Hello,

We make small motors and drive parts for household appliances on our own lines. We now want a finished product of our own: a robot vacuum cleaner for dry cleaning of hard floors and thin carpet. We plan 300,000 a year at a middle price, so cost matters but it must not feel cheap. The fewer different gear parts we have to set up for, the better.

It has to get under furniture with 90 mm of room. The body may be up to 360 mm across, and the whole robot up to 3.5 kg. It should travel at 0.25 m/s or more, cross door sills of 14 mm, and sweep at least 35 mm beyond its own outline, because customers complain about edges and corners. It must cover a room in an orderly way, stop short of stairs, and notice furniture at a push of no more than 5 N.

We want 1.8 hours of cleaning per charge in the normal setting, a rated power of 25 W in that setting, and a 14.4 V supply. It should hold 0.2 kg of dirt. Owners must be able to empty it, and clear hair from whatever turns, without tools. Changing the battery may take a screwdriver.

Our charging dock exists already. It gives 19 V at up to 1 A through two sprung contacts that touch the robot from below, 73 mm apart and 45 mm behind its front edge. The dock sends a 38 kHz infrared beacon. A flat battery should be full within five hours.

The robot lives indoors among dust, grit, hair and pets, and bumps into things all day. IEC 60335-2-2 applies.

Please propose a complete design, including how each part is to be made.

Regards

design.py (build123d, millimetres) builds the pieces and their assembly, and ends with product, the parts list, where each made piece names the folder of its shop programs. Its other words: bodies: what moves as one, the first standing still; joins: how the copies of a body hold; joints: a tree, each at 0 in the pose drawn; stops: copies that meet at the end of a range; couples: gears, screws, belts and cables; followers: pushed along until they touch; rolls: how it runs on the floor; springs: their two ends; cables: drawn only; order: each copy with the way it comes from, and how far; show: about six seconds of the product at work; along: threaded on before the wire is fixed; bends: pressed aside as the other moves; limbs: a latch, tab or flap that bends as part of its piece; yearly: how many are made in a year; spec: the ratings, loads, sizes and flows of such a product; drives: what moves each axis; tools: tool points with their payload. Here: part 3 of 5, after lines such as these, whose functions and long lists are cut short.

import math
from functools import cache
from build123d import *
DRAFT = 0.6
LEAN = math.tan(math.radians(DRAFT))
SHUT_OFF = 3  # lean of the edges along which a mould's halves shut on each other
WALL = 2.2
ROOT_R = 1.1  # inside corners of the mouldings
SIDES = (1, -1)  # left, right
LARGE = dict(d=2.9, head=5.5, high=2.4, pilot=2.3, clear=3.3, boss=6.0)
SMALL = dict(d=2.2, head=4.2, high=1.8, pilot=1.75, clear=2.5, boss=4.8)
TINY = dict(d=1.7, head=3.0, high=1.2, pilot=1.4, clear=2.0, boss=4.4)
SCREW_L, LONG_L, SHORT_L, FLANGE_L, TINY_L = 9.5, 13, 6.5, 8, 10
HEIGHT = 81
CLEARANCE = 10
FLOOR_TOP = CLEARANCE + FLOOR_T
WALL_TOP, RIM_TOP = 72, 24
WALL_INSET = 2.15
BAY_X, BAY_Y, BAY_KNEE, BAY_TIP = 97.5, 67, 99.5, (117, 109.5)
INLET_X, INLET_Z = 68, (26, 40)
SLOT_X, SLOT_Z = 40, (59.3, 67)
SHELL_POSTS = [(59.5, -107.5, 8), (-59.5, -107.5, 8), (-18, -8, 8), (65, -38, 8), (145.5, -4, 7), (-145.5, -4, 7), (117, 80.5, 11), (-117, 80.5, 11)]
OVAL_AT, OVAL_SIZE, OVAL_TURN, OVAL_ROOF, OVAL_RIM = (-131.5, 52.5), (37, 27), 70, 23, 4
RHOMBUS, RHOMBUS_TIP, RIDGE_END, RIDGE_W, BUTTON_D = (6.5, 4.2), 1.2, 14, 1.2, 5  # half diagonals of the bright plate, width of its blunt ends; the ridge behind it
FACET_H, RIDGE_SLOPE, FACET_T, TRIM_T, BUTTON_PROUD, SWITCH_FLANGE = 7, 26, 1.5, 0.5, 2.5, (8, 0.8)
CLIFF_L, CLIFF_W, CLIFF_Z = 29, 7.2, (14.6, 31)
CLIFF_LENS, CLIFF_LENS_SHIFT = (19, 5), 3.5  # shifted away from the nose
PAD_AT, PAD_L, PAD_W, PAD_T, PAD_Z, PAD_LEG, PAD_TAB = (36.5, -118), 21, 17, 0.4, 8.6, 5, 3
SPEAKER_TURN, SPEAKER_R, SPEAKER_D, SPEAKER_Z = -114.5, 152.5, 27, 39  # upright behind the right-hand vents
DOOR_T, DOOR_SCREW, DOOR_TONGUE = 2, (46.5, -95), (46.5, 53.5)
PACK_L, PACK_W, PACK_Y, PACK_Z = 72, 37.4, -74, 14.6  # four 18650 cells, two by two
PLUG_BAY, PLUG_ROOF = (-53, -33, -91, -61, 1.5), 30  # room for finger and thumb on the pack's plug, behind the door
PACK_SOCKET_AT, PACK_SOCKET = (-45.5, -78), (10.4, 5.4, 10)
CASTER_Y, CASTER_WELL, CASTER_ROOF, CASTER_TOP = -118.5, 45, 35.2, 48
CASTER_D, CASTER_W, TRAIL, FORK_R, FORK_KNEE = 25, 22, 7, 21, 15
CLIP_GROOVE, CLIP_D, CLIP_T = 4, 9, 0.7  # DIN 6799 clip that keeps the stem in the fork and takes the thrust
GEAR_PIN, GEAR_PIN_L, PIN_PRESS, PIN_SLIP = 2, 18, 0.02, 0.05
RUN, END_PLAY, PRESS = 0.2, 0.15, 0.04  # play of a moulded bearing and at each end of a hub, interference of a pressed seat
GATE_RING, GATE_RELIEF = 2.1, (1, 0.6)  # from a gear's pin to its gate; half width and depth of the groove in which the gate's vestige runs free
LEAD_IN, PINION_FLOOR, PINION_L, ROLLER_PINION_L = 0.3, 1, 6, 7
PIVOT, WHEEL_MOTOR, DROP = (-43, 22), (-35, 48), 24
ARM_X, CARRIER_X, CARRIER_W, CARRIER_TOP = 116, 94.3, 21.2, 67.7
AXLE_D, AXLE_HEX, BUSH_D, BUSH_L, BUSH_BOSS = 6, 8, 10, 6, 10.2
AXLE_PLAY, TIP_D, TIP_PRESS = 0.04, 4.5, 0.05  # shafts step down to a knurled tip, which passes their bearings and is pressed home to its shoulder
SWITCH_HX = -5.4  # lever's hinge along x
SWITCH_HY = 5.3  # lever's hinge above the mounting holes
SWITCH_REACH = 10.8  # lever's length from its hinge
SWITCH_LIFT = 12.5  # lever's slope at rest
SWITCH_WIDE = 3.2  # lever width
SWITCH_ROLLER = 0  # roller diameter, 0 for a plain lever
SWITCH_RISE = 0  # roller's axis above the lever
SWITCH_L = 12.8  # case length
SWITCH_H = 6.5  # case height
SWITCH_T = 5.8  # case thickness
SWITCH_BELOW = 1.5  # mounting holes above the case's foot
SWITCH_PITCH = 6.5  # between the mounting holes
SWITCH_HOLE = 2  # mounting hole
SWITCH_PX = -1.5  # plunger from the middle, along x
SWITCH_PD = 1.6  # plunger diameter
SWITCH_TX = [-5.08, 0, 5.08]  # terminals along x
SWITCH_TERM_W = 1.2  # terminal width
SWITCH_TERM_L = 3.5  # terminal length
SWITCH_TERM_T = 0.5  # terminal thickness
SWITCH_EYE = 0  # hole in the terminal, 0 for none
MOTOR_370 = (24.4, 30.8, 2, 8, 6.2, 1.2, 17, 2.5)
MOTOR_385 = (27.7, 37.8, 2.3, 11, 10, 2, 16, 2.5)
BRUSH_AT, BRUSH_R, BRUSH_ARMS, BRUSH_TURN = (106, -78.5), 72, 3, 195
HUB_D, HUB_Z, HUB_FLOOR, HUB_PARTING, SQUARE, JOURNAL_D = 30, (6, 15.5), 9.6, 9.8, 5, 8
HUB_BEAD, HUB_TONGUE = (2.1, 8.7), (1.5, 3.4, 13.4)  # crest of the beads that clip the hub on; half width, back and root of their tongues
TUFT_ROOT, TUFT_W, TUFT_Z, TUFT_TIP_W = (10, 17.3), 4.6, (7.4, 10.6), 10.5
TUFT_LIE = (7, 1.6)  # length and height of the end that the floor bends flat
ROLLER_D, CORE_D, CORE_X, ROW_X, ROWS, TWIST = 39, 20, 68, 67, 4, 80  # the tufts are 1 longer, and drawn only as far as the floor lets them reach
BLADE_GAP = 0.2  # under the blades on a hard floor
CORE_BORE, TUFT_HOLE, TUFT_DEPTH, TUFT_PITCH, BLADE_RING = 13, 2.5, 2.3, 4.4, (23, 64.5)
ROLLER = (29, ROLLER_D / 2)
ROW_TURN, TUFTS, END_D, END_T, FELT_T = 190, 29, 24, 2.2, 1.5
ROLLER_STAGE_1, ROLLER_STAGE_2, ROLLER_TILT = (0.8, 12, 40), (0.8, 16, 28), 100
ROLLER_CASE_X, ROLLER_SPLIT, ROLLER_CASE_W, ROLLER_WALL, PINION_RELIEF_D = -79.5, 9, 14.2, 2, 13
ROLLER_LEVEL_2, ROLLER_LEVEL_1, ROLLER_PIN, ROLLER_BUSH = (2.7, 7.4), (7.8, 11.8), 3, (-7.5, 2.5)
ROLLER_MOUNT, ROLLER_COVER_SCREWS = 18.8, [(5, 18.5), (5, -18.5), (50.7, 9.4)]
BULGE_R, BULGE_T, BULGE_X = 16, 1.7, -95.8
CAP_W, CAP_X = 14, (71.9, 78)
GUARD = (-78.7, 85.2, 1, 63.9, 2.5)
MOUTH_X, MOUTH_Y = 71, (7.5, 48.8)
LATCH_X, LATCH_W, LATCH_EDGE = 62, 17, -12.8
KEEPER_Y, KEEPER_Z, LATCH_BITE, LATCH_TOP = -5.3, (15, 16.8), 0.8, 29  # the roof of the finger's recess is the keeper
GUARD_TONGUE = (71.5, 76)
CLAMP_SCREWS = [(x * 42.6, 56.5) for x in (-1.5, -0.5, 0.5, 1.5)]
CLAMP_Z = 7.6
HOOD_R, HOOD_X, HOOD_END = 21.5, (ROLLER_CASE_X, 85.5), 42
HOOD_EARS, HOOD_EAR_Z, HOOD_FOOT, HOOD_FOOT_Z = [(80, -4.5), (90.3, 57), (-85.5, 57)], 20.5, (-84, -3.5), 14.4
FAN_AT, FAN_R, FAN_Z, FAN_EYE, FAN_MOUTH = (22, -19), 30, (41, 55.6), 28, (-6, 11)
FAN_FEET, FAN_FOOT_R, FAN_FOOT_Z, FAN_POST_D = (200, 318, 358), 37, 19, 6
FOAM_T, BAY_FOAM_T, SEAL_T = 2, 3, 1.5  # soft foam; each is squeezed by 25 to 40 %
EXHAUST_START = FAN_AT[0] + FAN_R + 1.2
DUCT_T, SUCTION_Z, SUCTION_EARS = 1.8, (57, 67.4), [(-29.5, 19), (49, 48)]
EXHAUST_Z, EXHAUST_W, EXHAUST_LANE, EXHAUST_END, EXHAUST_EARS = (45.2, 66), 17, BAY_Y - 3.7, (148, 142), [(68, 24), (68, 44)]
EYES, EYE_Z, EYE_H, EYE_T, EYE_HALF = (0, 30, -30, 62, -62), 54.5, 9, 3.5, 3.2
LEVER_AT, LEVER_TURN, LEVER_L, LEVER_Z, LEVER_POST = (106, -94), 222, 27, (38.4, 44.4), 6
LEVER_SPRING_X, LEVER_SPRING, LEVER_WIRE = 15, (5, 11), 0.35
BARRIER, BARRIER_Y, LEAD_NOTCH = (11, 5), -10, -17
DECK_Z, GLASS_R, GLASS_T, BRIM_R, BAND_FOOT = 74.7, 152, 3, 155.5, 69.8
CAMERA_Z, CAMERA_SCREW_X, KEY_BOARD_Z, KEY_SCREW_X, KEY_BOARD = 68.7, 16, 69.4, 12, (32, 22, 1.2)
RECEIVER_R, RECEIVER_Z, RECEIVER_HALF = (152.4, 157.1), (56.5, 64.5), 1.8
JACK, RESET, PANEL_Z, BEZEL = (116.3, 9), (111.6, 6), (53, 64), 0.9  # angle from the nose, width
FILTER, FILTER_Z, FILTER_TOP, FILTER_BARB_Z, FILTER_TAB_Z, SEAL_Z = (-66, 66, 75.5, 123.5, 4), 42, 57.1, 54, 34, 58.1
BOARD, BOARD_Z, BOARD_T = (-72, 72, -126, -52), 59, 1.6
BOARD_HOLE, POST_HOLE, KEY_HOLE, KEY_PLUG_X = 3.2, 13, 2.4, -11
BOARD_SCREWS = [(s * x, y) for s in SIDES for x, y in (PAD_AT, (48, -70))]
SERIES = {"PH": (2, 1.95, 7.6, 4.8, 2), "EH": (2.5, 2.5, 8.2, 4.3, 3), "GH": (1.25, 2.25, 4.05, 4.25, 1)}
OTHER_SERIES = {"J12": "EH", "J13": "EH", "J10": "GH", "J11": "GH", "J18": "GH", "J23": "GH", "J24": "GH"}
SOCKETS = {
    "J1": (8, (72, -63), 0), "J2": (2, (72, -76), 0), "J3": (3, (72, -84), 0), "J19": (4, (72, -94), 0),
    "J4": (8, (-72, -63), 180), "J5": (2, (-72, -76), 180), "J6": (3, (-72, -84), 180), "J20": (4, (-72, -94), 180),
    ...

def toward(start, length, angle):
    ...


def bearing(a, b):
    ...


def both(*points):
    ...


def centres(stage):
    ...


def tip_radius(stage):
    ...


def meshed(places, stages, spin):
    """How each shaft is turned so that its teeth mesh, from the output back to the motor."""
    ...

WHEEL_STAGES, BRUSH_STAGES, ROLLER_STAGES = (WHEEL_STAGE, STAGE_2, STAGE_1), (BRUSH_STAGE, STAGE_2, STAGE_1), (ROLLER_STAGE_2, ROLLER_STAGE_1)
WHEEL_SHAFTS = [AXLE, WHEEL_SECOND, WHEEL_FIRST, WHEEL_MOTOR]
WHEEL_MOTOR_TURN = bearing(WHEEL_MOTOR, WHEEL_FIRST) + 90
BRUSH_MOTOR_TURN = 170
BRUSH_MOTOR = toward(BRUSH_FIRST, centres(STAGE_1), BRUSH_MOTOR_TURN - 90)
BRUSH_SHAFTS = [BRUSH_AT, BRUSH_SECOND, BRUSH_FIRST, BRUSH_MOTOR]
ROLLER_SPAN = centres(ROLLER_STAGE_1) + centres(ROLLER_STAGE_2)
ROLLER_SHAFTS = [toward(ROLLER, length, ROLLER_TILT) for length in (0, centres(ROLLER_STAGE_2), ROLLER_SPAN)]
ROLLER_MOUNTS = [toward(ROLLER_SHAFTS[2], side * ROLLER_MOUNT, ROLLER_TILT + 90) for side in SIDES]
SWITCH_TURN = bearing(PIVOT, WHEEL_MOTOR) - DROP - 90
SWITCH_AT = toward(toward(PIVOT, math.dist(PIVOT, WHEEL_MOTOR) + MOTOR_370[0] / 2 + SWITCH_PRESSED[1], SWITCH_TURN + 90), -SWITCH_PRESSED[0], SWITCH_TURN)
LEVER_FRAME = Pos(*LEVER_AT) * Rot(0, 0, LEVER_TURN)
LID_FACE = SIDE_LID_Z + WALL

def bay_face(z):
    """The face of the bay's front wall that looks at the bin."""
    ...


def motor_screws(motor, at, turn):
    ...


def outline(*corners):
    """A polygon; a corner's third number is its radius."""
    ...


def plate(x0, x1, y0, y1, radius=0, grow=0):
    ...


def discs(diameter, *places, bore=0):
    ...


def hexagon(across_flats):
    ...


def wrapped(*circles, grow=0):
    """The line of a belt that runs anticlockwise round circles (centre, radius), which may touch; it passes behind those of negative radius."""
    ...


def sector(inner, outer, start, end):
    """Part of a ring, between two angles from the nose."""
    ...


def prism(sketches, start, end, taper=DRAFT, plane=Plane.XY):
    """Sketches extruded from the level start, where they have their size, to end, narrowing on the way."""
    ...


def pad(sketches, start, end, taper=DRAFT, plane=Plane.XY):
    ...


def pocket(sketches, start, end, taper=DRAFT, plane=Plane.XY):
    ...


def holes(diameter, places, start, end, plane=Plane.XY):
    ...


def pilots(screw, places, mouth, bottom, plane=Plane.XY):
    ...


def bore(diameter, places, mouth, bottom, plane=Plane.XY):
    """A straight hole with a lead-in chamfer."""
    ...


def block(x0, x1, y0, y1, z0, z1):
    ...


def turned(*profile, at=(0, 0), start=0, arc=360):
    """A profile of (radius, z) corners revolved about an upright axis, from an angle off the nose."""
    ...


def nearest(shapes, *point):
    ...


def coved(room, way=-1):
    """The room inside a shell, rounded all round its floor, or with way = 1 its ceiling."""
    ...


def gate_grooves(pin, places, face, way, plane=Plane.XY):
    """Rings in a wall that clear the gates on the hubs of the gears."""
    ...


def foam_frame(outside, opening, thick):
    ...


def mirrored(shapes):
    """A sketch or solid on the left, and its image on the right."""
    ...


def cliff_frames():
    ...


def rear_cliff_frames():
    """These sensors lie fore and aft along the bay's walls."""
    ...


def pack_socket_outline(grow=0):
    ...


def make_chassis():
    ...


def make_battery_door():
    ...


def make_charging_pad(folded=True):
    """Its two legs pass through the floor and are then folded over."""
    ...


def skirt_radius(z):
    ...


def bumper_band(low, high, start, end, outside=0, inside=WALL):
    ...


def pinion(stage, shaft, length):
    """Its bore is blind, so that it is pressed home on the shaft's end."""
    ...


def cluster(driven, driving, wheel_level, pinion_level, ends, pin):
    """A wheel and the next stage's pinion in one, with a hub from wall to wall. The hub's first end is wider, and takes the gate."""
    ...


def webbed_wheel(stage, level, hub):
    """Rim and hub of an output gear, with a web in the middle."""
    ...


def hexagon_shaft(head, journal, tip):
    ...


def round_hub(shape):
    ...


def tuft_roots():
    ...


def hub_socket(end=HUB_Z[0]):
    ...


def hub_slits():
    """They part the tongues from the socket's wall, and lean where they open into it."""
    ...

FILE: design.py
@cache
def make_brush_hub():
    """Moulded round the fused roots of its three tufts."""
    r, (low, high) = HUB_D / 2, HUB_Z
    (x, z), (half, back, root) = HUB_BEAD, HUB_TONGUE
    with BuildPart() as part:
        add(turned((0, low + 2), (5.6, low + 2), (6.8, low), (r - 3.8, low, 2), (r, low + 3.2, 1), (r - 0.1, high), (0, high)))
        sleeves = round_hub(plate(TUFT_ROOT[0] - 1.5, TUFT_ROOT[1] - 0.1, -TUFT_W / 2 - 1.7, TUFT_W / 2 + 1.7, 1.2))
        room = turned((0, high), (r - 1.7, high), (r - 1.8, low + 4.2), (r - 4.6, low + 2.2), (7.6, low + 2.2), (6.6, HUB_FLOOR), (0, HUB_FLOOR))
        add(room - prism(sleeves, HUB_PARTING, low, -DRAFT).solids(), mode=Mode.SUBTRACT)
        for end in (low + 0.2, TUFT_Z[1] + 1.6):
            pad(sleeves, HUB_PARTING, end, 4)
        pad(discs(SQUARE + 7), HUB_FLOOR, high)
        add(tuft_roots().solids(), mode=Mode.SUBTRACT)
        add(hub_socket(), mode=Mode.SUBTRACT)
        add(hub_slits(), mode=Mode.SUBTRACT)
        pocket(mirrored(plate(back, back + 0.9, -half - 0.7, half + 0.7)), low, root)
        # Ramped on both sides, so that the brush clicks on and pulls off by hand
        bead = outline((x + 0.5, z - 0.65), (x, z - 0.1), (x, z + 0.2), (x + 0.5, z + 1.1))
        add(mirrored(prism(bead, 0.2 - half, half - 0.2, 0, Plane.XZ)))
    return part.part


# Main roller; its axis is z

def twisted(section):
    """A section swept along the V of the roller's rows, which is symmetric about +x."""
    half = Solid.extrude_linear_with_rotation((Rot(0, 0, -TWIST / 2) * section).face(), (0, 0, 0), (0, 0, ROW_X), TWIST)
    return [half, half.mirror(Plane.XY)]


def tuft_places(row=0):
    """On the core's surface, with z pointing outward."""
    along = [TUFT_PITCH * (k - (TUFTS - 1) / 2) for k in range(TUFTS)]
    return [Rot(0, 0, 360 * row / ROWS + TWIST * (abs(z) / ROW_X - 0.5)) * Pos(CORE_D / 2, 0, z) * Rot(0, 90, 0) for z in along]


@cache
def roller_tube():
    """The core as moulded."""
    with BuildPart() as part:
        pad(discs(CORE_D), -CORE_X, CORE_X, 0)
        for side in SIDES:
            pocket(discs(CORE_BORE), side * CORE_X, side * 1.2)
            pocket(discs(CORE_BORE + 2 * ROOT_R + 0.2), side * CORE_X, side * (CORE_X - 2), 45)  # clears the fillet of an end's plug
            pocket(plate(-CORE_D, CORE_D, -1.5, 1.5), side * CORE_X, side * (CORE_X - 2.5), 0)  # notches for the ends' keys
    return part.part


@cache
def make_roller_core():
    r = TUFT_HOLE / 2
    hole = turned((0, -TUFT_DEPTH - 0.6 * r), (r, -TUFT_DEPTH), (r, 1), (0, 1))
    with BuildPart() as part:
        add(roller_tube())
        add([place * hole for row in range(ROWS) for place in tuft_places(row)], mode=Mode.SUBTRACT)
    return part.part


def roller_end(hub):
    """z = 0 against the core; the plug points to +z."""
    with BuildPart() as part:
        pad(discs(END_D), -END_T, 0, 0)
        pad(discs(CORE_BORE + PRESS), 0, 7)
        fillet(nearest(part.edges(), -CORE_BORE / 2, 0, 0), ROOT_R)
        pad(plate(-CORE_D / 2 + 0.3, CORE_D / 2 - 0.3, -1.45, 1.45), 0, 2.3, 0)
        if hub:
            pocket(discs(CORE_BORE - 3.2, bore=hub), 7, 0)
    return part.part


@cache
def make_roller_drive_end():
    with BuildPart() as part:
        add(roller_end(0))
        pocket(hexagon(AXLE_HEX + 0.25), -END_T, 5)
        fillet(nearest(part.faces(), 0, 0, 5).edges(), ROOT_R)
    return part.part


IDLE_PIN, IDLE_SEAT = (3, 14), 8  # a plain pin, so that the bearing cap pulls off to clear hair


@cache
def make_roller_idle_end():
    with BuildPart() as part:
        add(roller_end(IDLE_PIN[0] + 4))
        bore(IDLE_PIN[0] - PRESS, [(0, 0)], -END_T, IDLE_SEAT - END_T)
    return part.part


@cache
def make_roller_blade():
    """All four blades are moulded onto the core in one, tied round it by a ring at each end."""
    root, tip, (ring, start) = CORE_D / 2, ROLLER_D / 2 - BLADE_GAP, BLADE_RING
    half = [(root - 1, 2.6), (root + 1, 0.85), (tip, 0.55)]
    blade = twisted(outline(*half, *[(x, -y) for x, y in half[::-1]]))
    with BuildPart() as part:
        for side in SIDES:
            pad(discs(ring), side * start, side * CORE_X, 0)
        add([wing.rotate(Axis.Z, 360 * (k + 0.5) / ROWS) for k in range(ROWS) for wing in blade])
        holes(CORE_D, [(0, 0)], -CORE_X, CORE_X)
    return part.part


@cache
def make_felt_washer():
    with BuildPart() as part:
        pad(discs(CAP_W, bore=10), 0, FELT_T, 0)
    return part.part


@cache
def make_bearing_cap():
    length = CAP_X[1] - CAP_X[0]
    with BuildPart() as part:
        pad(plate(-CAP_W / 2, CAP_W / 2, -CAP_W / 2, CAP_W / 2, 1.5), 0, length)
        pocket(plate(-CAP_W / 2, CAP_W / 2, -CAP_W / 2, CAP_W / 2, 3, -1.7) - discs(IDLE_PIN[0] + 3.8), length, 1.8)
        bore(IDLE_PIN[0] + RUN, [(0, 0)], 0, length)
    return part.part


# Roller drive; origin on the roller's axis, x toward the motor, z outboard

ROLLER_GEAR_AT = (centres(ROLLER_STAGE_2), 0)
SHAFT_HEAD = 4.7


def roller_case_outline(grow=0):
    middle, flank = ROLLER_GEAR_AT, tip_radius(ROLLER_STAGE_1) + 2.5
    return wrapped(((0, 0), BULGE_R - BULGE_T - 0.2), (middle, flank), ((ROLLER_SPAN, 0), 13), (middle, flank), grow=grow)


def roller_cover_ears(radius):
    return [wrapped((ear, radius), (toward(ear, 3, bearing(ear, ROLLER_GEAR_AT)), radius)) for ear in ROLLER_COVER_SCREWS]


@cache
def make_roller_case():
    motor, mounts = (ROLLER_SPAN, 0), [(ROLLER_SPAN, s * ROLLER_MOUNT) for s in SIDES]
    with BuildPart() as part:
        pad(roller_case_outline(), 0, ROLLER_SPLIT)
        pad([*roller_cover_ears(2.5), *[wrapped((m, 3), ((m[0] - 2, m[1] * 0.7), 1.2)) for m in mounts]], 0, ROLLER_SPLIT)
        add(coved(prism(roller_case_outline(-1.75), ROLLER_SPLIT, ROLLER_WALL)), mode=Mode.SUBTRACT)
        pad(discs(BUSH_D + 4), 0, ROLLER_BUSH[0])
        pad(discs(BUSH_D + 3), ROLLER_WALL, ROLLER_BUSH[1], 0)
        # Six crush ribs hold the bush over its whole length, and a short land keeps the dust out
        ribs = [Rot(0, 0, 60 * k) * plate(BUSH_D / 2 - 0.3, BUSH_D, -0.45, 0.45) for k in range(6)]
        pocket(discs(BUSH_D + 0.7) - ribs, ROLLER_BUSH[0], ROLLER_BUSH[1] - 1)
        holes(BUSH_D - 2 * PRESS, [(0, 0)], *ROLLER_BUSH)
        bore(ROLLER_PIN - PIN_PRESS, [ROLLER_GEAR_AT], ROLLER_WALL, 0)
        holes(MOTOR_385[4] + 0.1, [motor], 0, ROLLER_WALL)
        holes(2.8, motor_screws(MOTOR_385, motor, 90), 0, ROLLER_WALL)
        pilots(LARGE, mounts, 0, ROLLER_SPLIT)
        pilots(SMALL, ROLLER_COVER_SCREWS, ROLLER_SPLIT, 0)
    return part.part


@cache
def make_roller_cover():
    with BuildPart() as part:
        pad(roller_case_outline(-0.1), ROLLER_SPLIT, ROLLER_CASE_W)
        pad(roller_cover_ears(2.6), ROLLER_SPLIT, ROLLER_SPLIT + 2, 0)
        pocket(roller_case_outline(-1.75), ROLLER_SPLIT, ROLLER_CASE_W - ROLLER_WALL)
        bore(ROLLER_PIN - PIN_PRESS, [ROLLER_GEAR_AT], ROLLER_CASE_W - ROLLER_WALL, ROLLER_CASE_W)
        gate_grooves(ROLLER_PIN, [ROLLER_GEAR_AT], ROLLER_CASE_W - ROLLER_WALL, 1)
        holes(PINION_RELIEF_D, [(ROLLER_SPAN, 0)], ROLLER_SPLIT, ROLLER_CASE_W - ROLLER_WALL + GATE_RELIEF[1])  # clears the pinion's end and its gate
        holes(SMALL["clear"], ROLLER_COVER_SCREWS, ROLLER_SPLIT, ROLLER_SPLIT + 2)
    return part.part


@cache
def make_roller_pinion():
    return pinion(ROLLER_STAGE_1, MOTOR_385[2], ROLLER_PINION_L)


@cache
def make_roller_cluster():
    return cluster(ROLLER_STAGE_1, ROLLER_STAGE_2, ROLLER_LEVEL_1, (ROLLER_LEVEL_2[0] - 0.2, ROLLER_LEVEL_1[0]), (ROLLER_CASE_W - ROLLER_WALL - END_PLAY, ROLLER_WALL + END_PLAY), ROLLER_PIN)


@cache
def make_roller_gear():
    with BuildPart() as part:
        add(webbed_wheel(ROLLER_STAGE_2, ROLLER_LEVEL_2, TIP_D + 5.5))
        bore(TIP_D - TIP_PRESS, [(0, 0)], *ROLLER_LEVEL_2)
    return part.part


ROLLER_SHANK = (ROLLER_LEVEL_2[0] - ROLLER_BUSH[0] + 0.1, ROLLER_LEVEL_2[1] - ROLLER_LEVEL_2[0])


@cache
def make_roller_shaft():
    return hexagon_shaft(SHAFT_HEAD, *ROLLER_SHANK)


# Brush chamber, guard and ducts

def hood_rear(z):
    return BAY_Y - 2.95 + (z - CLEARANCE) * LEAN


def hood_section(grow):
    """Front wall, the arch over the roller and the roof of the dirt channel, in (y, z)."""
    (y, z), r = ROLLER, HOOD_R + grow
    spring = toward(ROLLER, r, 177)
    rear = lambda height: hood_rear(height) + (0 if grow else 5)
    with BuildSketch() as section:
        with BuildLine():
            arch = ThreePointArc(spring, toward(ROLLER, r, 135), toward(ROLLER, r, 92))
            Polyline(arch @ 1, (rear(HOOD_END + grow), HOOD_END + grow), (rear(FLOOR_TOP), FLOOR_TOP), (spring[0] - 0.4, FLOOR_TOP), arch @ 0)
        make_face()
    return section.sketch


HOOD_PLATE = (HOOD_X[0] + 2.6, 64)  # inner face of the end plate at its foot, its top


@cache
def make_brush_chamber():
    (x0, x1), (y, z), side = HOOD_X, ROLLER, Plane.YZ
    cradle = prism(plate(CAP_X[0] + 3, CAP_X[1] - 0.6, -10, 51), 42, FLOOR_TOP)  # of the bearing cap
    room = (prism(hood_section(0), x0, x1, 0, side) & prism(plate(HOOD_PLATE[0], x1 - 2, 0, 90), FLOOR_TOP, 50)) - cradle
    ends = [face for face in room.faces() if abs(face.normal_at().X) > 0.9]
    room = room.solid().fillet(ROOT_R, [edge for face in ends for edge in face.edges() if edge.center().Z > FLOOR_TOP + 1 and edge.center().Y < 50])
    with BuildPart() as part:
        add(prism(hood_section(2), x0, x1, 0, side) & prism(plate(x0 - 5, x1, 0, 90), FLOOR_TOP, 50))
        # End plate that carries the gear case, with a notch for the motor
        add(prism(plate(x0 - 5, HOOD_PLATE[0], -1.5, 46), FLOOR_TOP, HOOD_PLATE[1]) & block(x0, 0, -10, 90, 0, 90))
        pad(wrapped((HOOD_FOOT, 3.1), ((x0 + 1.2, -0.6), 1.2)), HOOD_FOOT_Z, HOOD_FOOT_Z + 9)
        pad([wrapped((ear, 4), (toward(ear, 11, angle), 4)) for ear, angle in zip(HOOD_EARS, (90, 180, 0))], HOOD_EAR_Z, HOOD_EAR_Z + WALL, 0)
        pad(plate(HOOD_EARS[0][0] - 4, HOOD_EARS[0][0] + 4, y - HOOD_R - 2.6, y - HOOD_R), HOOD_EAR_Z, FLOOR_TOP)
        pad(discs(LARGE["boss"] + 0.3, *SUCTION_EARS), 30, SUCTION_Z[0])
        pad(discs(LARGE["boss"] + 0.3, *EXHAUST_EARS), 35, EXHAUST_Z[1] - WALL)
        add(room, mode=Mode.SUBTRACT)
        pocket(plate(70, 80, y - CAP_W / 2 - 0.25, y + CAP_W / 2 + 0.25), FLOOR_TOP, z + CAP_W / 2 + 0.1)
        motor = ROLLER_SHAFTS[2]
        pocket(wrapped((motor, MOTOR_385[0] / 2 + 0.2), ((motor[0], 90), MOTOR_385[0] / 2 + 0.8)), x0, HOOD_PLATE[0], 0, side)
        pocket(wrapped((ROLLER, BUSH_D / 2 + 2.1), ((y, 0), BUSH_D / 2 + 2.5)), x0, HOOD_PLATE[0] + 0.5, 0, side)
        holes(LARGE["clear"], ROLLER_MOUNTS, x0, HOOD_PLATE[0], side)
        holes(LARGE["clear"], HOOD_EARS, HOOD_EAR_Z, HOOD_EAR_Z + WALL)
        pilots(LARGE, [HOOD_FOOT], HOOD_FOOT_Z, HOOD_FOOT_Z + 9)
        pilots(LARGE, SUCTION_EARS, SUCTION_Z[0], HOOD_END + 1)
        pilots(LARGE, EXHAUST_EARS, EXHAUST_Z[1] - WALL, HOOD_END + 1.5)
    return part.part


def guard_bowl():
    """It runs out past the guard's right end."""
    x0, x1 = GUARD[:2]
    end = prism(plate(x0 - 0.6, x1 + 5, 0, 60), CLEARANCE + 4, 0, SHUT_OFF)
    return prism(discs(2 * (BULGE_R - BULGE_T), ROLLER), x0 - 1, x1, 0, Plane.YZ) & prism(plate(x0 - 2, x1 - 4.7, 0, 60), CLEARANCE + 3, 0) & end


def under_ramp():
    foot, end = MOUTH_Y[1] + 3.2, GUARD[3] + 1
    section = outline((foot, CLEARANCE), (end + 0.9, CLEARANCE), (end, INLET_Z[0] - 2.1), (foot, CLEARANCE + 2))
    return prism(section, -MOUTH_X, MOUTH_X, 0, Plane.YZ) & prism(plate(-MOUTH_X + 1.8, MOUTH_X - 1.8, foot - 1, 70), CLEARANCE, 30, SHUT_OFF)


def at_latches(section):
    return mirrored(prism(section, 0, GUARD[1], 0, Plane.YZ) & prism(plate(LATCH_X - LATCH_W / 2, LATCH_X + LATCH_W / 2, -20, 10), CLEARANCE, LATCH_TOP + 1, SHUT_OFF))


@cache
def make_brush_guard():
    low, top, side = CLEARANCE, CLEARANCE + 2, Plane.YZ
    x0, x1, y0, y1, _ = GUARD
    foot, crest = MOUTH_Y[1], INLET_Z[0] - 0.2
    with BuildPart() as part:
        pad(plate(*GUARD), low, top, 0)
        # Bulges under the ends of the roller
        add(prism(discs(2 * BULGE_R, ROLLER), x0, x1, 0, side) & prism(plate(x0, x1 - 3, 0, 60), top, 0))
        add(guard_bowl(), mode=Mode.SUBTRACT)
        pocket(plate(-MOUTH_X, MOUTH_X, MOUTH_Y[0], foot), 0, top + 1, -DRAFT)
        # Ramp up to the bin's inlet
        add(prism(outline((foot + 0.2, low), (y1, low), (y1, crest), (foot + 0.2, top)), -MOUTH_X, MOUTH_X, 0, side) & prism(plate(-MOUTH_X, MOUTH_X, 0, y1), low, 30))
        add(under_ramp(), mode=Mode.SUBTRACT)
        add(prism(discs(SMALL["boss"] + 0.3, *CLAMP_SCREWS), crest, low) & prism(outline((foot, low), (y1, low), (y1, crest - 1), (foot, top - 1)), -MOUTH_X, MOUTH_X, 0, side))
        pilots(SMALL, CLAMP_SCREWS, low, low + 6.3)
        # Saddle and stop of the bearing cap, tongues at the rear
        bowl = prism(discs(2 * BULGE_R - 1.5, ROLLER), 0, x1, 0, side)
        add(prism(plate(CAP_X[0] + 2, CAP_X[0] + 3.6, ROLLER[0] - 5, ROLLER[0] + 5), 3, ROLLER[1] - CAP_W / 2 - 0.05) & bowl)
        add(prism(plate(CAP_X[1] + 0.05, x1 - 4, ROLLER[0] - 3, ROLLER[0] + 3), 3, ROLLER[1] - 3.5) & bowl)
        z = FLOOR_TOP + 0.2
        tongue = outline((y1 - 2.5, top - 0.5), (y1, top - 0.5), (y1, z), (y1 + 2.4, z), (y1 + 2.4, z + 1), (y1 + 1.8, z + 1.6), (y1 - 2.5, z + 1.6))
        add(mirrored(prism(tongue, *GUARD_TONGUE, 0, side)))
        # Latches: a U-shaped spring that ends in a plain leg for the finger. Its short hook is sloped like the arc on which it draws back
        leg, tip, keep = KEEPER_Y + 0.6, KEEPER_Y - LATCH_BITE, KEEPER_Z[1]
        latch = outline((y0, low + 1), (y0 + 1.8, low + 1), (y0 + 1.2, LATCH_TOP, 2), (leg + 2.1, LATCH_TOP, 2), (leg + 0.7, keep + 4.2), (tip, keep + 0.7), (tip, keep + 0.45), (leg, keep - 0.05),
                        (leg + 0.1, low + 0.2), (leg + 1.5, low + 0.2), (leg + 1.6, keep), (leg + 3.3, LATCH_TOP - 1.4, 0.9), (y0 - 0.2, LATCH_TOP - 1.4, 0.9))
        add(at_latches(latch))
    return part.part


STRIP_BACK, STRIP_BEAD, STRIP_LIE, FLOOR_STRIP_X = (49.4, 53.4, 0.8), (1.4, 1.45), (38.4, 40.3), (-73, 77)


@cache
def make_strip_clamp():
    with BuildPart() as part:
        pad(plate(GUARD[0] + 1, GUARD[1] - 3.2, STRIP_BACK[0] + 1, GUARD[3] - 0.3, 1.5), CLEARANCE, CLAMP_Z, 20)
        pocket(plate(FLOOR_STRIP_X[0] - 0.2, FLOOR_STRIP_X[1] + 0.2, 40, STRIP_BACK[1] + 0.1), CLEARANCE - STRIP_BACK[2], CLEARANCE, 0)
        pocket(plate(FLOOR_STRIP_X[0] - 0.2, FLOOR_STRIP_X[1] + 0.2, STRIP_BACK[1] - STRIP_BEAD[0] - 0.1, STRIP_BACK[1] + 0.1), CLEARANCE - STRIP_BEAD[1], CLEARANCE, 0)
        holes(SMALL["clear"], CLAMP_SCREWS, CLAMP_Z, CLEARANCE)
        holes(SMALL["head"] + 0.6, CLAMP_SCREWS, CLAMP_Z, CLAMP_Z + 1.3)
    return part.part


SUCTION_END = BAY_Y - 3.55


def suction_outline(grow=0):
    x, r = SLOT_X + DUCT_T, 10
    shape = wrapped((FAN_AT, x - FAN_AT[0]), ((x - r, 80), r), ((r - x, 80), r), ((r - x, 58), r), grow=grow)
    return shape if grow else shape & plate(-90, 90, -90, SUCTION_END)


@cache
def make_suction_duct():
    low, high = SUCTION_Z
    with BuildPart() as part:
        pad(suction_outline(), low, high)
        pad([wrapped((ear, 4), (toward(ear, 9, angle), 5)) for ear, angle in zip(SUCTION_EARS, (35, 180))], low, low + WALL, 0)
        add(coved(prism(suction_outline(-DUCT_T), high, low + DUCT_T)), mode=Mode.SUBTRACT)
        holes(FAN_EYE, [FAN_AT], low, low + DUCT_T)
        holes(LARGE["clear"], SUCTION_EARS, low, low + WALL)
    return part.part


@cache
def make_suction_lid():
    high = SUCTION_Z[1]
    with BuildPart() as part:
        pad(suction_outline(), high, high + DUCT_T, 10)
        pad((suction_outline(-DUCT_T - 0.1) - suction_outline(-DUCT_T - 1.3)) & plate(-90, 90, -90, SUCTION_END - 2), high, high - 1.2, 0)
    return part.part


def exhaust_outline(inset=0, overrun=0):
    (y0, y1), x0, turn, lane = FAN_MOUTH, EXHAUST_START, CARRIER_X - 1.8, EXHAUST_LANE
    i, inner = inset, turn - EXHAUST_W - 2.5
    return outline((x0 + i, y0 + i), (turn - i, y0 + i, 22 - i), (turn - i, lane - EXHAUST_W + i, 4 + i), (EXHAUST_END[0] + overrun, lane - EXHAUST_W + i), (EXHAUST_END[1] + overrun, lane - i), (inner + i, lane - i, 16 - i), (inner + i, y1 - i, 4 + i), (x0 + i, y1 - i))


def before_outlet():
    """The room on this side of the duct's leaning end."""
    (x0, x1), y0, y1 = EXHAUST_END, EXHAUST_LANE - EXHAUST_W, EXHAUST_LANE
    return prism(outline((0, -30), (2 * x0 - x1, -30), (2 * x0 - x1, 2 * y0 - y1), (2 * x1 - x0, 2 * y1 - y0), (0, 2 * y1 - y0)), EXHAUST_Z[1], 20, SHUT_OFF)


def exhaust_depth(lift):
    """The room above the duct's floor: it climbs over the chamber and dips to the vents."""
    z, fan = EXHAUST_Z[0] + lift, FAN_Z[0] + lift
    climb = prism(outline((-20, fan), (12 - lift / 4, fan), (22 - lift / 4, z), (80, z), (80, 90), (-20, 90)), 40, 160, 0, Plane.YZ)
    return climb + prism(outline((118 + lift, z + 1), (128 + lift / 2, 31 + lift), (160, 31 + lift), (160, z + 1)), -80, -40, 0, Plane.XZ)


def exhaust_passage():
    high, mouth = EXHAUST_Z[1], EXHAUST_START - 0.1
    inlet = prism(plate(mouth - 1, mouth + 4, FAN_MOUTH[0] + DUCT_T + 0.1, FAN_MOUTH[1] - DUCT_T - 0.1), high, FAN_Z[0] + DUCT_T + 0.1)
    return coved(prism(exhaust_outline(DUCT_T, 5), high, 25) & exhaust_depth(DUCT_T)) + inlet


@cache
def make_exhaust_duct():
    high = EXHAUST_Z[1]
    with BuildPart() as part:
        add(prism(exhaust_outline(0, 2), high, 25) & exhaust_depth(0) & before_outlet())
        pad([wrapped((ear, 4), (toward(ear, 6, 0), 4)) for ear in EXHAUST_EARS], high - WALL, high, 0)
        add(exhaust_passage(), mode=Mode.SUBTRACT)
        holes(LARGE["clear"], EXHAUST_EARS, high - WALL, high)
    return part.part


@cache
def make_exhaust_lid():
    high, mouth = EXHAUST_Z[1], EXHAUST_START - 0.1
    with BuildPart() as part:
        pad(exhaust_outline(), high, high + DUCT_T, 10)
        pad((exhaust_outline(DUCT_T + 0.1) - exhaust_outline(DUCT_T + 1.3, 5)) & plate(mouth + 5, 138, -20, 80), high, high - 1.2, 0)
        pad(plate(mouth + 0.2, mouth + 2, FAN_MOUTH[0] + DUCT_T + 0.2, FAN_MOUTH[1] - DUCT_T - 0.2), high, FAN_Z[1] - 1.4)  # shuts the end above the fan's mouth
    return part.part


@cache
def make_fan_gasket():
    return foam_frame(discs(FAN_EYE + 10), discs(FAN_EYE), FOAM_T)


@cache
def make_duct_gasket():
    """Between the suction duct and the bay's front wall; its y is the robot's z."""
    slot = (-SLOT_X, SLOT_X, *SLOT_Z, 2)
    return foam_frame(plate(*slot, 3.5), plate(*slot), FOAM_T)


@cache
def make_exhaust_gasket():
    """Round the fan's mouth; sketched in (y, z)."""
    mouth = (*FAN_MOUTH, *FAN_Z, 2.5)
    return foam_frame(plate(*mouth, 1.5), plate(*mouth, -1.5), FOAM_T)


# Boards

@cache
def make_main_board():
    with BuildPart() as part:
        pad(outline(*board_corners()), 0, BOARD_T, 0)
        holes(BOARD_HOLE, BOARD_SCREWS, 0, BOARD_T)
        holes(POST_HOLE, [post[:2] for post in SHELL_POSTS[:2]], 0, BOARD_T)
    return part.part


def board_corners():
    x0, x1, y0, y1 = BOARD
    return [(x0 + 8, y0), (x1 - 8, y0), (x1, y0 + 8), (x1, y1), (x0, y1), (x0, y0 + 8)]


@cache
def make_key_board():
    length, width, thick = KEY_BOARD
    with BuildPart() as part:
        pad(plate(-length / 2, length / 2, -width / 2, width / 2), 0, thick, 0)
        holes(KEY_HOLE, both((KEY_SCREW_X, 0)), 0, thick)
    return part.part


# Bought parts

def pan_screw(diameter, length, head, high, point, flange=0):
    """Cross-recessed pan head; z = 0 under the head."""
    r = diameter / 2
    tip = [(0.1 * diameter, -length), (r, 0.8 * diameter - length)] if point else [(r - 0.25, -length), (r, 0.25 - length)]
    collar = [(flange / 2, 0), (flange / 2, 0.7), (head / 2, 0.7)] if flange else [(head / 2, 0)]
    with BuildPart() as part:
        add(turned((0, -length), *tip, (r, 0), *collar, (head / 2, high, 0.4 * high), (0, high)))
        pocket([Rot(0, 0, turn) * plate(-0.29 * head, 0.29 * head, -0.07 * head, 0.07 * head) for turn in (0, 90)], high, 0.45 * high, 0)
    return part.part


@cache
def tapping_screw(diameter, length, flange=0):
    size = next(size for size in (LARGE, SMALL, TINY) if size["d"] == diameter)
    return pan_screw(size["d"], length, size["head"], size["high"], True, flange)


@cache
def machine_screw(diameter, length):
    return pan_screw(diameter, length, 2 * diameter, 0.82 * diameter, False)


@cache
def dowel(diameter, length):
    r, c = diameter / 2, diameter / 10
    with BuildPart() as part:
        add(turned((0, 0), (r - c, 0), (r, c), (r, length - c), (r - c, length), (0, length)))
    return part.part


@cache
def make_stem_clip():
    r = CLIP_GROOVE / 2
    with BuildPart() as part:
        pad(discs(CLIP_D, bore=CLIP_GROOVE) - outline((0, 0.84 * r), (0, -0.84 * r), (r, -0.84 * r), (CLIP_D / 2, -1.2 * r), (CLIP_D / 2, 1.2 * r), (r, 0.84 * r)), 0, CLIP_T, 0)
    return part.part


@cache
def bush(length):
    r, outer = AXLE_D / 2, BUSH_D / 2
    with BuildPart() as part:
        add(turned((r + 0.3, 0), (outer - 0.3, 0), (outer, 0.3), (outer, length - 0.3), (outer - 0.3, length), (r + 0.3, length), (r, length - 0.3), (r, 0.3)))
    return part.part


TAB_Y, TAB_L = 0.33, 3.5


def motor_tabs(d):
    return [plate(-1.2, 1.2, side * TAB_Y * d - 0.2, side * TAB_Y * d + 0.2) for side in SIDES]


@cache
def motor_can(size):
    """Its front face is z = 0; the shaft points to +z."""
    d, length, shaft, _, boss, boss_h, apart, thread = size
    with BuildPart() as part:
        add(turned((0, -length), (d / 2 - 0.5, -length), (d / 2 - 0.5, 3.5 - length), (d / 2, 3.5 - length), (d / 2, 0, 0.9), (boss / 2, 0), (boss / 2, boss_h), (0, boss_h)))
        pad(discs(boss), -length, -length - 1.5, 0)
        pad(motor_tabs(d), -length, -length - TAB_L, 0)
        holes(shaft + 0.04, [(0, 0)], -length - 2, boss_h)
        holes(0.62 * d, [(0, 0)], -4.5, 5 - length)
        holes(thread, both((apart / 2, 0)), -3.8, 0)
    return part.part


@cache
def motor_rotor(size, tail=1.4):
    d, length, shaft, reach = size[:4]
    r, armature = shaft / 2, 0.3 * d
    with BuildPart() as part:
        add(turned((0, -length - tail), (r, -length - tail), (r, 5.1 - length), (armature, 5.1 - length), (armature, -4.6), (r, -4.6), (r, reach - 0.2), (r - 0.2, reach), (0, reach)))
    return part.part


@cache
def make_encoder_board():
    """Hall board on the wheel motor's tabs, with its plug; drawn in the motor's frame."""
    d, length = MOTOR_370[:2]
    with BuildPart() as part:
        pad(discs(d - 1, bore=MOTOR_370[4] + 0.4) - motor_tabs(d), -length, -length - 1.2, 0)
        pad([plate(-10, -7, -5.5, 5.5), plate(7, 8.6, 1, 4), plate(7, 8.6, -4, -1)], -length - 1.2, -length - 5, 0)
    return part.part


@cache
def make_encoder_magnet():
    length = MOTOR_370[1]
    with BuildPart() as part:
        pad(discs(12.5, bore=MOTOR_370[2]), -length - 2, -length - 4.5, 0)
    return part.part


def make_switch_case():
    top = SWITCH_H - SWITCH_BELOW
    with BuildPart() as case:
        with Locations((0, top - SWITCH_H / 2, SWITCH_T / 2)):
            Box(SWITCH_L, SWITCH_H, SWITCH_T)
        chamfer(case.edges().filter_by(Axis.Z), 0.4)
        with Locations((-SWITCH_PITCH / 2, 0, SWITCH_T / 2), (SWITCH_PITCH / 2, 0, SWITCH_T / 2)):
            Cylinder(SWITCH_HOLE / 2, SWITCH_T, mode=Mode.SUBTRACT)
        with Locations((SWITCH_PX, top - 1.4, SWITCH_T / 2)):
            Box(SWITCH_PD + 0.9, 2.8, SWITCH_PD + 0.1, mode=Mode.SUBTRACT)  # the plunger's guide
        with Locations((SWITCH_HX, SWITCH_HY, SWITCH_T / 2)):
            Cylinder(0.65, SWITCH_WIDE + 0.2, mode=Mode.SUBTRACT)  # groove for the lever's hinge
        with BuildSketch(Plane.XY.offset(SWITCH_T - 1.2)):
            with Locations((0, top - SWITCH_H / 2)):
                Rectangle(SWITCH_L, SWITCH_H)
                Rectangle(SWITCH_L - 0.4, SWITCH_H - 0.4, mode=Mode.SUBTRACT)
        extrude(amount=0.15, mode=Mode.SUBTRACT)  # joint of case and cover
    return case.part


def make_switch_lever():
    under = (SWITCH_PX - SWITCH_HX) * math.tan(math.radians(SWITCH_LIFT)) + SWITCH_HY  # the lever's height over the plunger
    foot = SWITCH_H - SWITCH_BELOW - 1
    with BuildPart() as lever:
        with Locations(Location((SWITCH_HX, SWITCH_HY, SWITCH_T / 2), (0, 0, SWITCH_LIFT))):
            Cylinder(0.6, SWITCH_WIDE)  # rolled end, the hinge
            with Locations((SWITCH_REACH / 2, 0, 0)):
                Box(SWITCH_REACH, 0.3, SWITCH_WIDE)
            if SWITCH_ROLLER:
                with Locations((SWITCH_REACH, SWITCH_RISE / 2 + 0.3, SWITCH_WIDE / 2 - 0.15), (SWITCH_REACH, SWITCH_RISE / 2 + 0.3, 0.15 - SWITCH_WIDE / 2)):
                    Box(2, SWITCH_RISE + 0.9, 0.3)  # ears
                with Locations((SWITCH_REACH, SWITCH_RISE, 0)):
                    Cylinder(SWITCH_ROLLER / 2, SWITCH_WIDE - 0.6)
                    Cylinder(0.6, SWITCH_WIDE + 0.4)
        with Locations(Location((SWITCH_PX, (under - 0.1 + foot) / 2, SWITCH_T / 2), (90, 0, 0))):
            Cylinder(SWITCH_PD / 2, under - 0.1 - foot)  # the plunger, which follows the lever
    return lever.part


def make_switch_terminals():
    with BuildPart() as tabs:
        with Locations(*[(x, -SWITCH_BELOW - SWITCH_TERM_L / 2, SWITCH_T / 2) for x in SWITCH_TX]):
            Box(SWITCH_TERM_T, SWITCH_TERM_L, SWITCH_TERM_W)
        if SWITCH_EYE:
            with Locations(*[Location((x, -SWITCH_BELOW - SWITCH_TERM_L + 2.2, SWITCH_T / 2), (0, 90, 0)) for x in SWITCH_TX]):
                Cylinder(SWITCH_EYE / 2, 2, mode=Mode.SUBTRACT)
    return tabs.part


FAN_EAR = (FAN_FOOT_Z + 1.5, FAN_FOOT_Z + 3.1)


@cache
def make_fan_housing():
    (low, high), (y0, y1) = FAN_Z, [y - FAN_AT[1] for y in FAN_MOUTH]
    feet = [toward((0, 0), FAN_FOOT_R, angle) for angle in FAN_FEET]
    with BuildPart() as part:
        pad([discs(2 * FAN_R), plate(0, FAN_R, y0, y1)], low, high, 0)
        pad(discs(32), FAN_EAR[0], low, 0)
        pad([wrapped((foot, 6.4), ((0, 0), 8)) for foot in feet], *FAN_EAR, 0)
        pocket([discs(2 * FAN_R - 3), plate(0, FAN_R, y0 + 1.5, y1 - 1.5)], low + 1.5, high - 1.5, 0)
        holes(FAN_EYE, [(0, 0)], high - 1.5, high)
        holes(3.05, [(0, 0)], FAN_EAR[1], low + 1.5)
        holes(FAN_POST_D + 2.2, feet, *FAN_EAR)
    return part.part


@cache
def make_fan_impeller():
    low, high = FAN_Z[0] + 2, FAN_Z[1] - 2
    blade = outline((11, -0.5), (18, 2.5), (22.5, 8), (21.7, 8.6), (17.4, 3.4), (10.7, 0.5))
    with BuildPart() as part:
        add(turned((0, FAN_EAR[1] + 0.1), (1.5, FAN_EAR[1] + 0.1), (1.5, low), (24, low), (24, low + 1.2), (8, low + 1.2), (3, low + 6), (0, low + 6)))
        pad([Rot(0, 0, 40 * k) * blade for k in range(9)], low + 1.2, high - 1, 0)
        pad(discs(48, bore=FAN_EYE), high - 1, high, 0)
    return part.part


@cache
def make_fan_grommet():
    low, high = FAN_EAR[0] - FAN_FOOT_Z, FAN_EAR[1] - FAN_FOOT_Z
    bore, waist, rim = (FAN_POST_D / 2 + more for more in (0, 1.1, 2.1))
    with BuildPart() as part:
        add(turned((bore, 0), (rim, 0), (rim, low), (waist, low), (waist, high), (rim, high), (rim, high + low), (bore, high + low)))
    return part.part


@cache
def make_battery():
    r = PACK_W / 4
    with BuildPart() as part:
        pad(plate(-PACK_W / 2, PACK_W / 2, 0, PACK_W, r), -PACK_L / 2, PACK_L / 2, 0, Plane.YZ)
        fillet(part.faces().filter_by(Axis.X).edges(), 1)
    return part.part


@cache
def make_cliff_sensor():
    """Infrared pair in a housing with two hooks; drawn with z as in the robot."""
    low, high = CLIFF_Z
    half = CLIFF_L / 2 - 0.3
    hook = outline((4.6, high - 1), (5.9, high - 1), (5.9, high + 2.05), (6.4, high + 2.05), (5.6, high + 4), (4.9, high + 4))
    with BuildPart() as part:
        pad(plate(-half, half, 0.3 - CLIFF_W / 2, CLIFF_W / 2 - 0.3, 1), low + 1, high, 0)
        add(mirrored(prism(hook, -3, -0.9, 0, Plane.XZ)))
    return part.part


@cache
def make_cliff_lens():
    x, y = (size / 2 for size in CLIFF_LENS)
    with BuildPart() as part:
        pad(plate(-x, x, -y, y, 0.4), CLIFF_Z[0] + 0.4, CLIFF_Z[0] + 1, 0)
    return part.part

@cache
def make_bumper_eye():
    with BuildPart() as part:
        add(bumper_band(EYE_Z - EYE_H / 2, EYE_Z + EYE_H / 2, -EYE_HALF, EYE_HALF, WALL, WALL + EYE_T))
    return part.part


@cache
def make_rear_eye():
    with BuildPart() as part:
        pad(sector(*RECEIVER_R, -RECEIVER_HALF, RECEIVER_HALF), *RECEIVER_Z, 0)
    return part.part


def barbs(radius, shoulder, length):
    """Two sprung catches on a round body."""
    return mirrored(prism(outline((radius - 0.5, shoulder), (radius + 0.45, shoulder), (radius - 0.1, shoulder + length), (radius - 0.5, shoulder + length)), -0.8, 0.8, 0, Plane.XZ))


@cache
def make_caster_eye():
    with BuildPart() as part:
        pad(plate(-5.5, 5.5, -3, 3, 0.5), 0, 5, 0)
        pad(discs(4.9), 0, -WALL - 1.6, 0)
        add(barbs(2.45, -WALL - 0.05, -1.5))
    return part.part


@cache
def make_light_barrier():
    """It snaps into the side lid; z = 0 is the lid's underside."""
    x, y = (size / 2 - 0.05 for size in BARRIER)
    with BuildPart() as part:
        pad(plate(-x, x, -y, y, 0.4), 0.1, WALL, 0)
        pad(mirrored(plate(2.1, x + 0.9, -y, y, 0.4)), WALL, WALL + 7, 0)
        pad(plate(-0.8, 0.8, -y, y), 0.1, -2, 0)
        add([barb.rotate(Axis.Z, 90) for barb in barbs(y, -0.05, -1.9)])
    return part.part


@cache
def make_power_switch():
    """It snaps into the recess's roof from below; z = 0 on its flange's face, the button at -z."""
    with BuildPart() as part:
        pad(discs(6.9), 0, 12, 0)
        pad(discs(SWITCH_FLANGE[0]), 0, SWITCH_FLANGE[1], 0)
        add(barbs(3.45, 2.05, 3))
        pad(mirrored(plate(1.5, 1.9, -1.2, 1.2)), 12, 15, 0)
        holes(BUTTON_D + 0.1, [(0, 0)], 0, 4)
    return part.part


@cache
def make_power_button():
    r, tip = BUTTON_D / 2, -FACET_H - TRIM_T - BUTTON_PROUD
    with BuildPart() as part:
        add(turned((0, tip), (r, tip, 1.5), (r, 2), (0, 2)))
    return part.part


def panel_unit(unit, depth):
    """A unit that snaps into the skirt; z = 0 under its bezel."""
    w, h = unit[1] / 2 - 0.05, (PANEL_Z[1] - PANEL_Z[0]) / 2 - 0.05
    catches = [barb.rotate(Axis.Z, 90) for barb in barbs(h, -WALL - 0.2, -3)]
    return [prism(plate(-w, w, -h, h, 0.6), 0, -depth, 0), prism(plate(-w, w, -h, h, 0.6, BEZEL), 0, 0.4, 0), *catches]


def pack_plug_outline(grow=0):
    x, y = PACK_SOCKET[0] / 2 - 0.8 + grow, PACK_SOCKET[1] / 2 - 0.8 + grow
    return outline((-x, -y), (x, -y), (x, y), (1 - x, y), (-x, y - 1))


@cache
def make_pack_socket():
    """It snaps into the roof of the plug's bay from below; z = 0 on its flange, and one corner is keyed."""
    with BuildPart() as part:
        pad(pack_socket_outline(), 0, PACK_SOCKET[2], 0)
        pad(pack_socket_outline(0.9), -1, 0, 0)
        add(barbs(PACK_SOCKET[0] / 2, WALL + 0.05, 3))
        pocket(pack_plug_outline(), -1, 6, 0)
    return part.part


@cache
def make_pack_plug():
    with BuildPart() as part:
        pad(pack_plug_outline(PRESS / 2), -6, 6, 0)
    return part.part


@cache
def make_charge_socket():
    with BuildPart() as part:
        add(panel_unit(JACK, 13))
        pocket(discs(6, bore=2), 1, -9, 0)  # for a 5.5 x 2.1 plug
    return part.part


@cache
def make_reset_key():
    with BuildPart() as part:
        add(panel_unit(RESET, 8))
        pocket(discs(4, bore=3), 1, -1.5, 0)
    return part.part


@cache
def make_speaker():
    r = SPEAKER_D / 2
    with BuildPart() as part:
        add(turned((0, -3), (6.7, -3), (6.7, -0.6), (r - 3, -0.6), (r - 2, 0), (r, 0), (r, 2), (r - 2, 2), (5, 0.8), (0, 1.6)))
    return part.part


@cache
def make_camera_board():
    with BuildPart() as part:
        pad(plate(-20, 20, -12, 12, 1.5), -1.2, 0, 0)
        holes(SMALL["clear"], both((CAMERA_SCREW_X, 0)), -1.2, 0)
    return part.part


@cache
def make_camera_lens():
    with BuildPart() as part:
        pad(plate(-7, 7, -7, 7, 1), 0, 4, 0)
        add(turned((0, 4), (5.5, 4), (5.5, 9), (4, 9), (3, 8.2), (0, 8.8)))
    return part.part


@cache
def make_camera_spreader():
    with BuildPart() as part:
        pad(plate(-12.5, 12.5, -11, 11, 1), -3.2, -1.2, 0)
    return part.part


@cache
def make_key_switch():
    with BuildPart() as part:
        pad(plate(-3, 3, -3, 3), 0, 3.5, 0)
        pad([plate(-4.5, 4.5, s * 1.9, s * 2.6) for s in SIDES], 0, 0.3, 0)
        holes(3.6, [(0, 0)], 2.2, 3.5)
    return part.part


@cache
def make_key_button():
    with BuildPart() as part:
        pad(discs(3.5), 2.5, 5, 0)
    return part.part


def socket_size(ways, series):
    """Half its width, its depth and its height."""
    pitch, beyond, depth, height, _ = SERIES[series]
    return pitch * (ways - 1) / 2 + beyond, depth, height


def plug_body(ways, series, grow=0):
    """It fills two thirds of its socket, and stands 2 out of it; one corner is keyed."""
    half, depth, height = socket_size(ways, series)
    x, low, high = half - 0.6, 0.7, height - 0.7
    section = outline((-x - grow, low - grow), (x + grow, low - grow), (x + grow, high + grow), (0.8 - x, high + grow), (-x - grow, high - 0.8))
    return prism(section, -2 * depth / 3, 2, 0, Plane.YZ)


@cache
def socket(ways, series="PH"):
    """Its mouth is at x = 0 and faces +x."""
    half, depth, height = socket_size(ways, series)
    with BuildPart() as part:
        pad(plate(-depth, 0, -half, half), 0, height, 0)
        add(plug_body(ways, series), mode=Mode.SUBTRACT)
    return part.part


@cache
def plug(ways, series="PH"):
    with BuildPart() as part:
        add(plug_body(ways, series, PRESS / 2))
    return part.part


@cache
def make_tuft():
    """Bundle of nylon filaments of a side brush; it runs along +x and slopes to the floor, which bends its end flat."""
    strands, (root, mouth), (low, high) = 9, TUFT_ROOT, TUFT_Z
    spread = math.degrees((TUFT_TIP_W - TUFT_W) / (BRUSH_R - mouth))
    apex = (mouth - TUFT_W / math.radians(spread), 0)
    ray = lambda reach, k: toward(apex, reach - apex[0], spread * (k / strands - 0.5))
    tips = []
    for k in range(strands):
        tips += [ray(BRUSH_R - k % 2 * 0.6, k + 0.12), ray(BRUSH_R - k % 2 * 0.6, k + 0.88)] + [ray(mouth + 12 + 7 * (k % 3), k + 1)] * (k < strands - 1)
    fan = outline((root, -TUFT_W / 2), (mouth, -TUFT_W / 2), *tips, (mouth, TUFT_W / 2), (root, TUFT_W / 2))
    with BuildPart() as part:
        pad(fan, 0, high, 0)
        knee, thick = BRUSH_R - TUFT_LIE[0], TUFT_LIE[1]
        add(prism(outline((root, low), (mouth, low), (knee, 0), (BRUSH_R, 0), (BRUSH_R, thick), (knee, thick), (mouth, high), (root, high)), -10, 10, 0, Plane.XZ), mode=Mode.INTERSECT)
    return part.part


@cache
def make_bristle_row():
    """Tufts that spread from the core's holes until they meet."""
    r, tip = (TUFT_HOLE + PRESS) / 2, (ROLLER_D - CORE_D) / 2
    tuft = turned((0, -TUFT_DEPTH), (r, -TUFT_DEPTH), (r, 0.05), (2.6, tip + 0.3), (0, tip + 0.3))
    with BuildPart() as part:
        add([place * tuft for place in tuft_places()])
        add(prism(discs(ROLLER_D), -CORE_X, CORE_X, 0), mode=Mode.INTERSECT)  # trimmed round
    return part.part


@cache
def make_floor_strip():
    """It leans toward the roller, and the floor bends its edge flat."""
    (y0, y1, thick), (edge, knee) = STRIP_BACK, STRIP_LIE
    with BuildPart() as part:
        pad(outline((y1, CLEARANCE), (y0, CLEARANCE), (knee - 0.5, thick), (edge, thick), (edge, 0), (knee, 0), (y0 + 0.5, CLEARANCE - thick), (y1, CLEARANCE - thick)), *FLOOR_STRIP_X, 0, Plane.YZ)
        pad(plate(*FLOOR_STRIP_X, y1 - STRIP_BEAD[0], y1), CLEARANCE - STRIP_BEAD[1], CLEARANCE, 0)  # bead that the clamp holds
        pocket([plate(x - 0.2, x + 0.2, 30, 44) for x in range(FLOOR_STRIP_X[0] + 3, FLOOR_STRIP_X[1], 3)], 0, CLEARANCE, 0)
    return part.part


@cache
def make_bumper_rubber():
    with BuildPart() as part:
        add(bumper_band(28, 36, -84, 84, -0.7, 0))
    return part.part


@cache
def make_filter_mesh():
    with BuildPart() as part:
        pad(plate(*FILTER, grow=-1.9), 0, 0.3, 0)
    return part.part


FINE_FILTER_Z = FILTER_Z + 1.5 + 0.3 + 4


@cache
def make_fine_filter():
    """Pleated paper in a thin frame."""
    x0, x1, y0, y1, _ = FILTER
    high, pleats = FILTER_TOP - FINE_FILTER_Z, 25
    xs = [x0 + 2.6 + (x1 - x0 - 5.2) * k / (2 * pleats) for k in range(2 * pleats + 1)]
    folds = [(x, (high - 2) * (k % 2)) for k, x in enumerate(xs)]
    with BuildPart() as part:
        pad(outline(*folds, *[(x, z + 2) for x, z in folds[::-1]]), -y1 + 2.7, -y0 - 2.7, 0, Plane.XZ)
        pad(plate(*FILTER, grow=-1.9) - plate(*FILTER, grow=-2.9), 0, high, 0)
    return part.part


# Placing

def across(side, x, place, spin=0):
    """An axis across the robot through (y, z), pointing outboard on that side."""
    return Plane((side * x, *place), x_dir=(0, *toward((0, 0), 1, spin)), z_dir=(side, 0, 0)).location


def upright(side, place, z, spin=0, way=-1):
    """An upright axis that points down, or with way = 1 up; mirrored on the right."""
    x, y = toward((0, 0), 1, spin)
    return Plane((side * place[0], place[1], z), x_dir=(side * x, y, 0), z_dir=(0, 0, way)).location


def from_below(place, z):
    return Pos(*place, z) * Rot(180, 0, 0)


def along(start, end):
    return Plane(start, z_dir=Vector(end) - Vector(start)).location


def at_lever(side, x, y, z):
    point = (LEVER_FRAME * Pos(x, y)).position
    return (side * point.X, point.Y, z)


def at_socket(reference):
    _, place, turn = SOCKETS[reference]
    return Pos(*place, BOARD_Z + BOARD_T) * Rot(0, 0, turn)


def socket_kind(reference):
    return SOCKETS[reference][0], OTHER_SERIES.get(reference, "PH")


def socket_name(ways, series):
    return f"{ways}-way" if series == "PH" else f"{series} {ways}-way"


def sockets_of(ways, series="PH"):
    return [reference for reference in SOCKETS if socket_kind(reference) == (ways, series)]


def at_panel(unit):
    return Rot(0, 0, -unit[0]) * Pos(0, -skirt_radius(PANEL_Z[0] - BEZEL), sum(PANEL_Z) / 2) * Rot(90, 0, 0)


def at_switch(side):
    return Plane((side * (CARRIER_X - SWITCH_T / 2) + SWITCH_T / 2, *SWITCH_AT), x_dir=(0, *toward((0, 0), 1, SWITCH_TURN)), z_dir=(-1, 0, 0)).location


GEAR_X, LEVER_MID = ARM_X + WALL, sum(LEVER_Z) / 2
WHEEL_SPINS = meshed(WHEEL_SHAFTS, WHEEL_STAGES, 0)
BRUSH_SPINS = meshed(BRUSH_SHAFTS, BRUSH_STAGES, BRUSH_TURN)
ROLLER_SPINS = meshed(ROLLER_SHAFTS, ROLLER_STAGES, 0)
ROLLER_DRIVE = across(-1, -ROLLER_CASE_X, ROLLER, ROLLER_TILT)
ROW_TURNS = [ROW_TURN + TWIST / 2 + 360 * k / ROWS for k in range(ROWS)]
LEVER_SPRING_ENDS = {side: [at_lever(side, LEVER_SPRING_X, -1.5 - length, LEVER_MID) for length in (LEVER_SPRING[1], 0)] for side in SIDES}
WINDOW_Z = HEIGHT - GLASS_T - 0.2
AT_OVAL = Pos(*OVAL_AT, OVAL_ROOF) * Rot(0, 0, OVAL_TURN - 90)
AT_GASKET = Pos(0, bay_face(0) + BAY_FOAM_T, 0) * Rot(90 + DRAFT, 0, 0)
AT_DUCT_GASKET = Pos(0, BAY_Y - WALL_INSET - WALL_TOP * LEAN, 0) * Rot(90 - DRAFT, 0, 0)
AT_PACK_SOCKET = Pos(*PACK_SOCKET_AT, PLUG_ROOF)
AT_CASTER_ROLLER = across(1, 0, (CASTER_Y + TRAIL, CASTER_D / 2), 180)
PINION_Z = MOTOR_370[3] - WALL + PINION_FLOOR - PINION_L


def roller_shaft(k, z):
    return across(-1, z - ROLLER_CASE_X, ROLLER_SHAFTS[k], ROLLER_SPINS[k])


if __name__ == "__main__":
    screw, long_screw, flange_screw = tapping_screw(LARGE["d"], SCREW_L), tapping_screw(LARGE["d"], LONG_L), tapping_screw(LARGE["d"], FLANGE_L, 8)
    small_screw, short_screw, tiny_screw = tapping_screw(SMALL["d"], SCREW_L), tapping_screw(SMALL["d"], SHORT_L), tapping_screw(TINY["d"], TINY_L)
    wheel_motors = [across(s, ARM_X, WHEEL_MOTOR, WHEEL_MOTOR_TURN) for s in SIDES]
    brush_motors = [upright(s, BRUSH_MOTOR, LID_FACE, BRUSH_MOTOR_TURN) for s in SIDES]
    roller_motor = ROLLER_DRIVE * Pos(ROLLER_SPAN, 0, 0) * Rot(0, 0, 90)
    assembly = Compound(children=[
        Pos() * make_chassis(),  # Chassis-1
        Pos() * make_battery_door(),  # Battery door-1
        Pos(0, PACK_Y, PACK_Z) * make_battery(),  # Battery-1
        AT_PACK_SOCKET * make_pack_socket(),  # Battery socket-1
        AT_PACK_SOCKET * make_pack_plug(),  # Battery plug-1
        *[from_below(place, CLEARANCE + 1) * small_screw for place in both(DOOR_SCREW)],  # Door screw
        *[Pos(*place, PAD_Z) * make_charging_pad() for place in both(PAD_AT)],  # Charging pad
        *[frame * make_cliff_sensor() for frame in cliff_frames() + rear_cliff_frames()],  # Cliff sensor
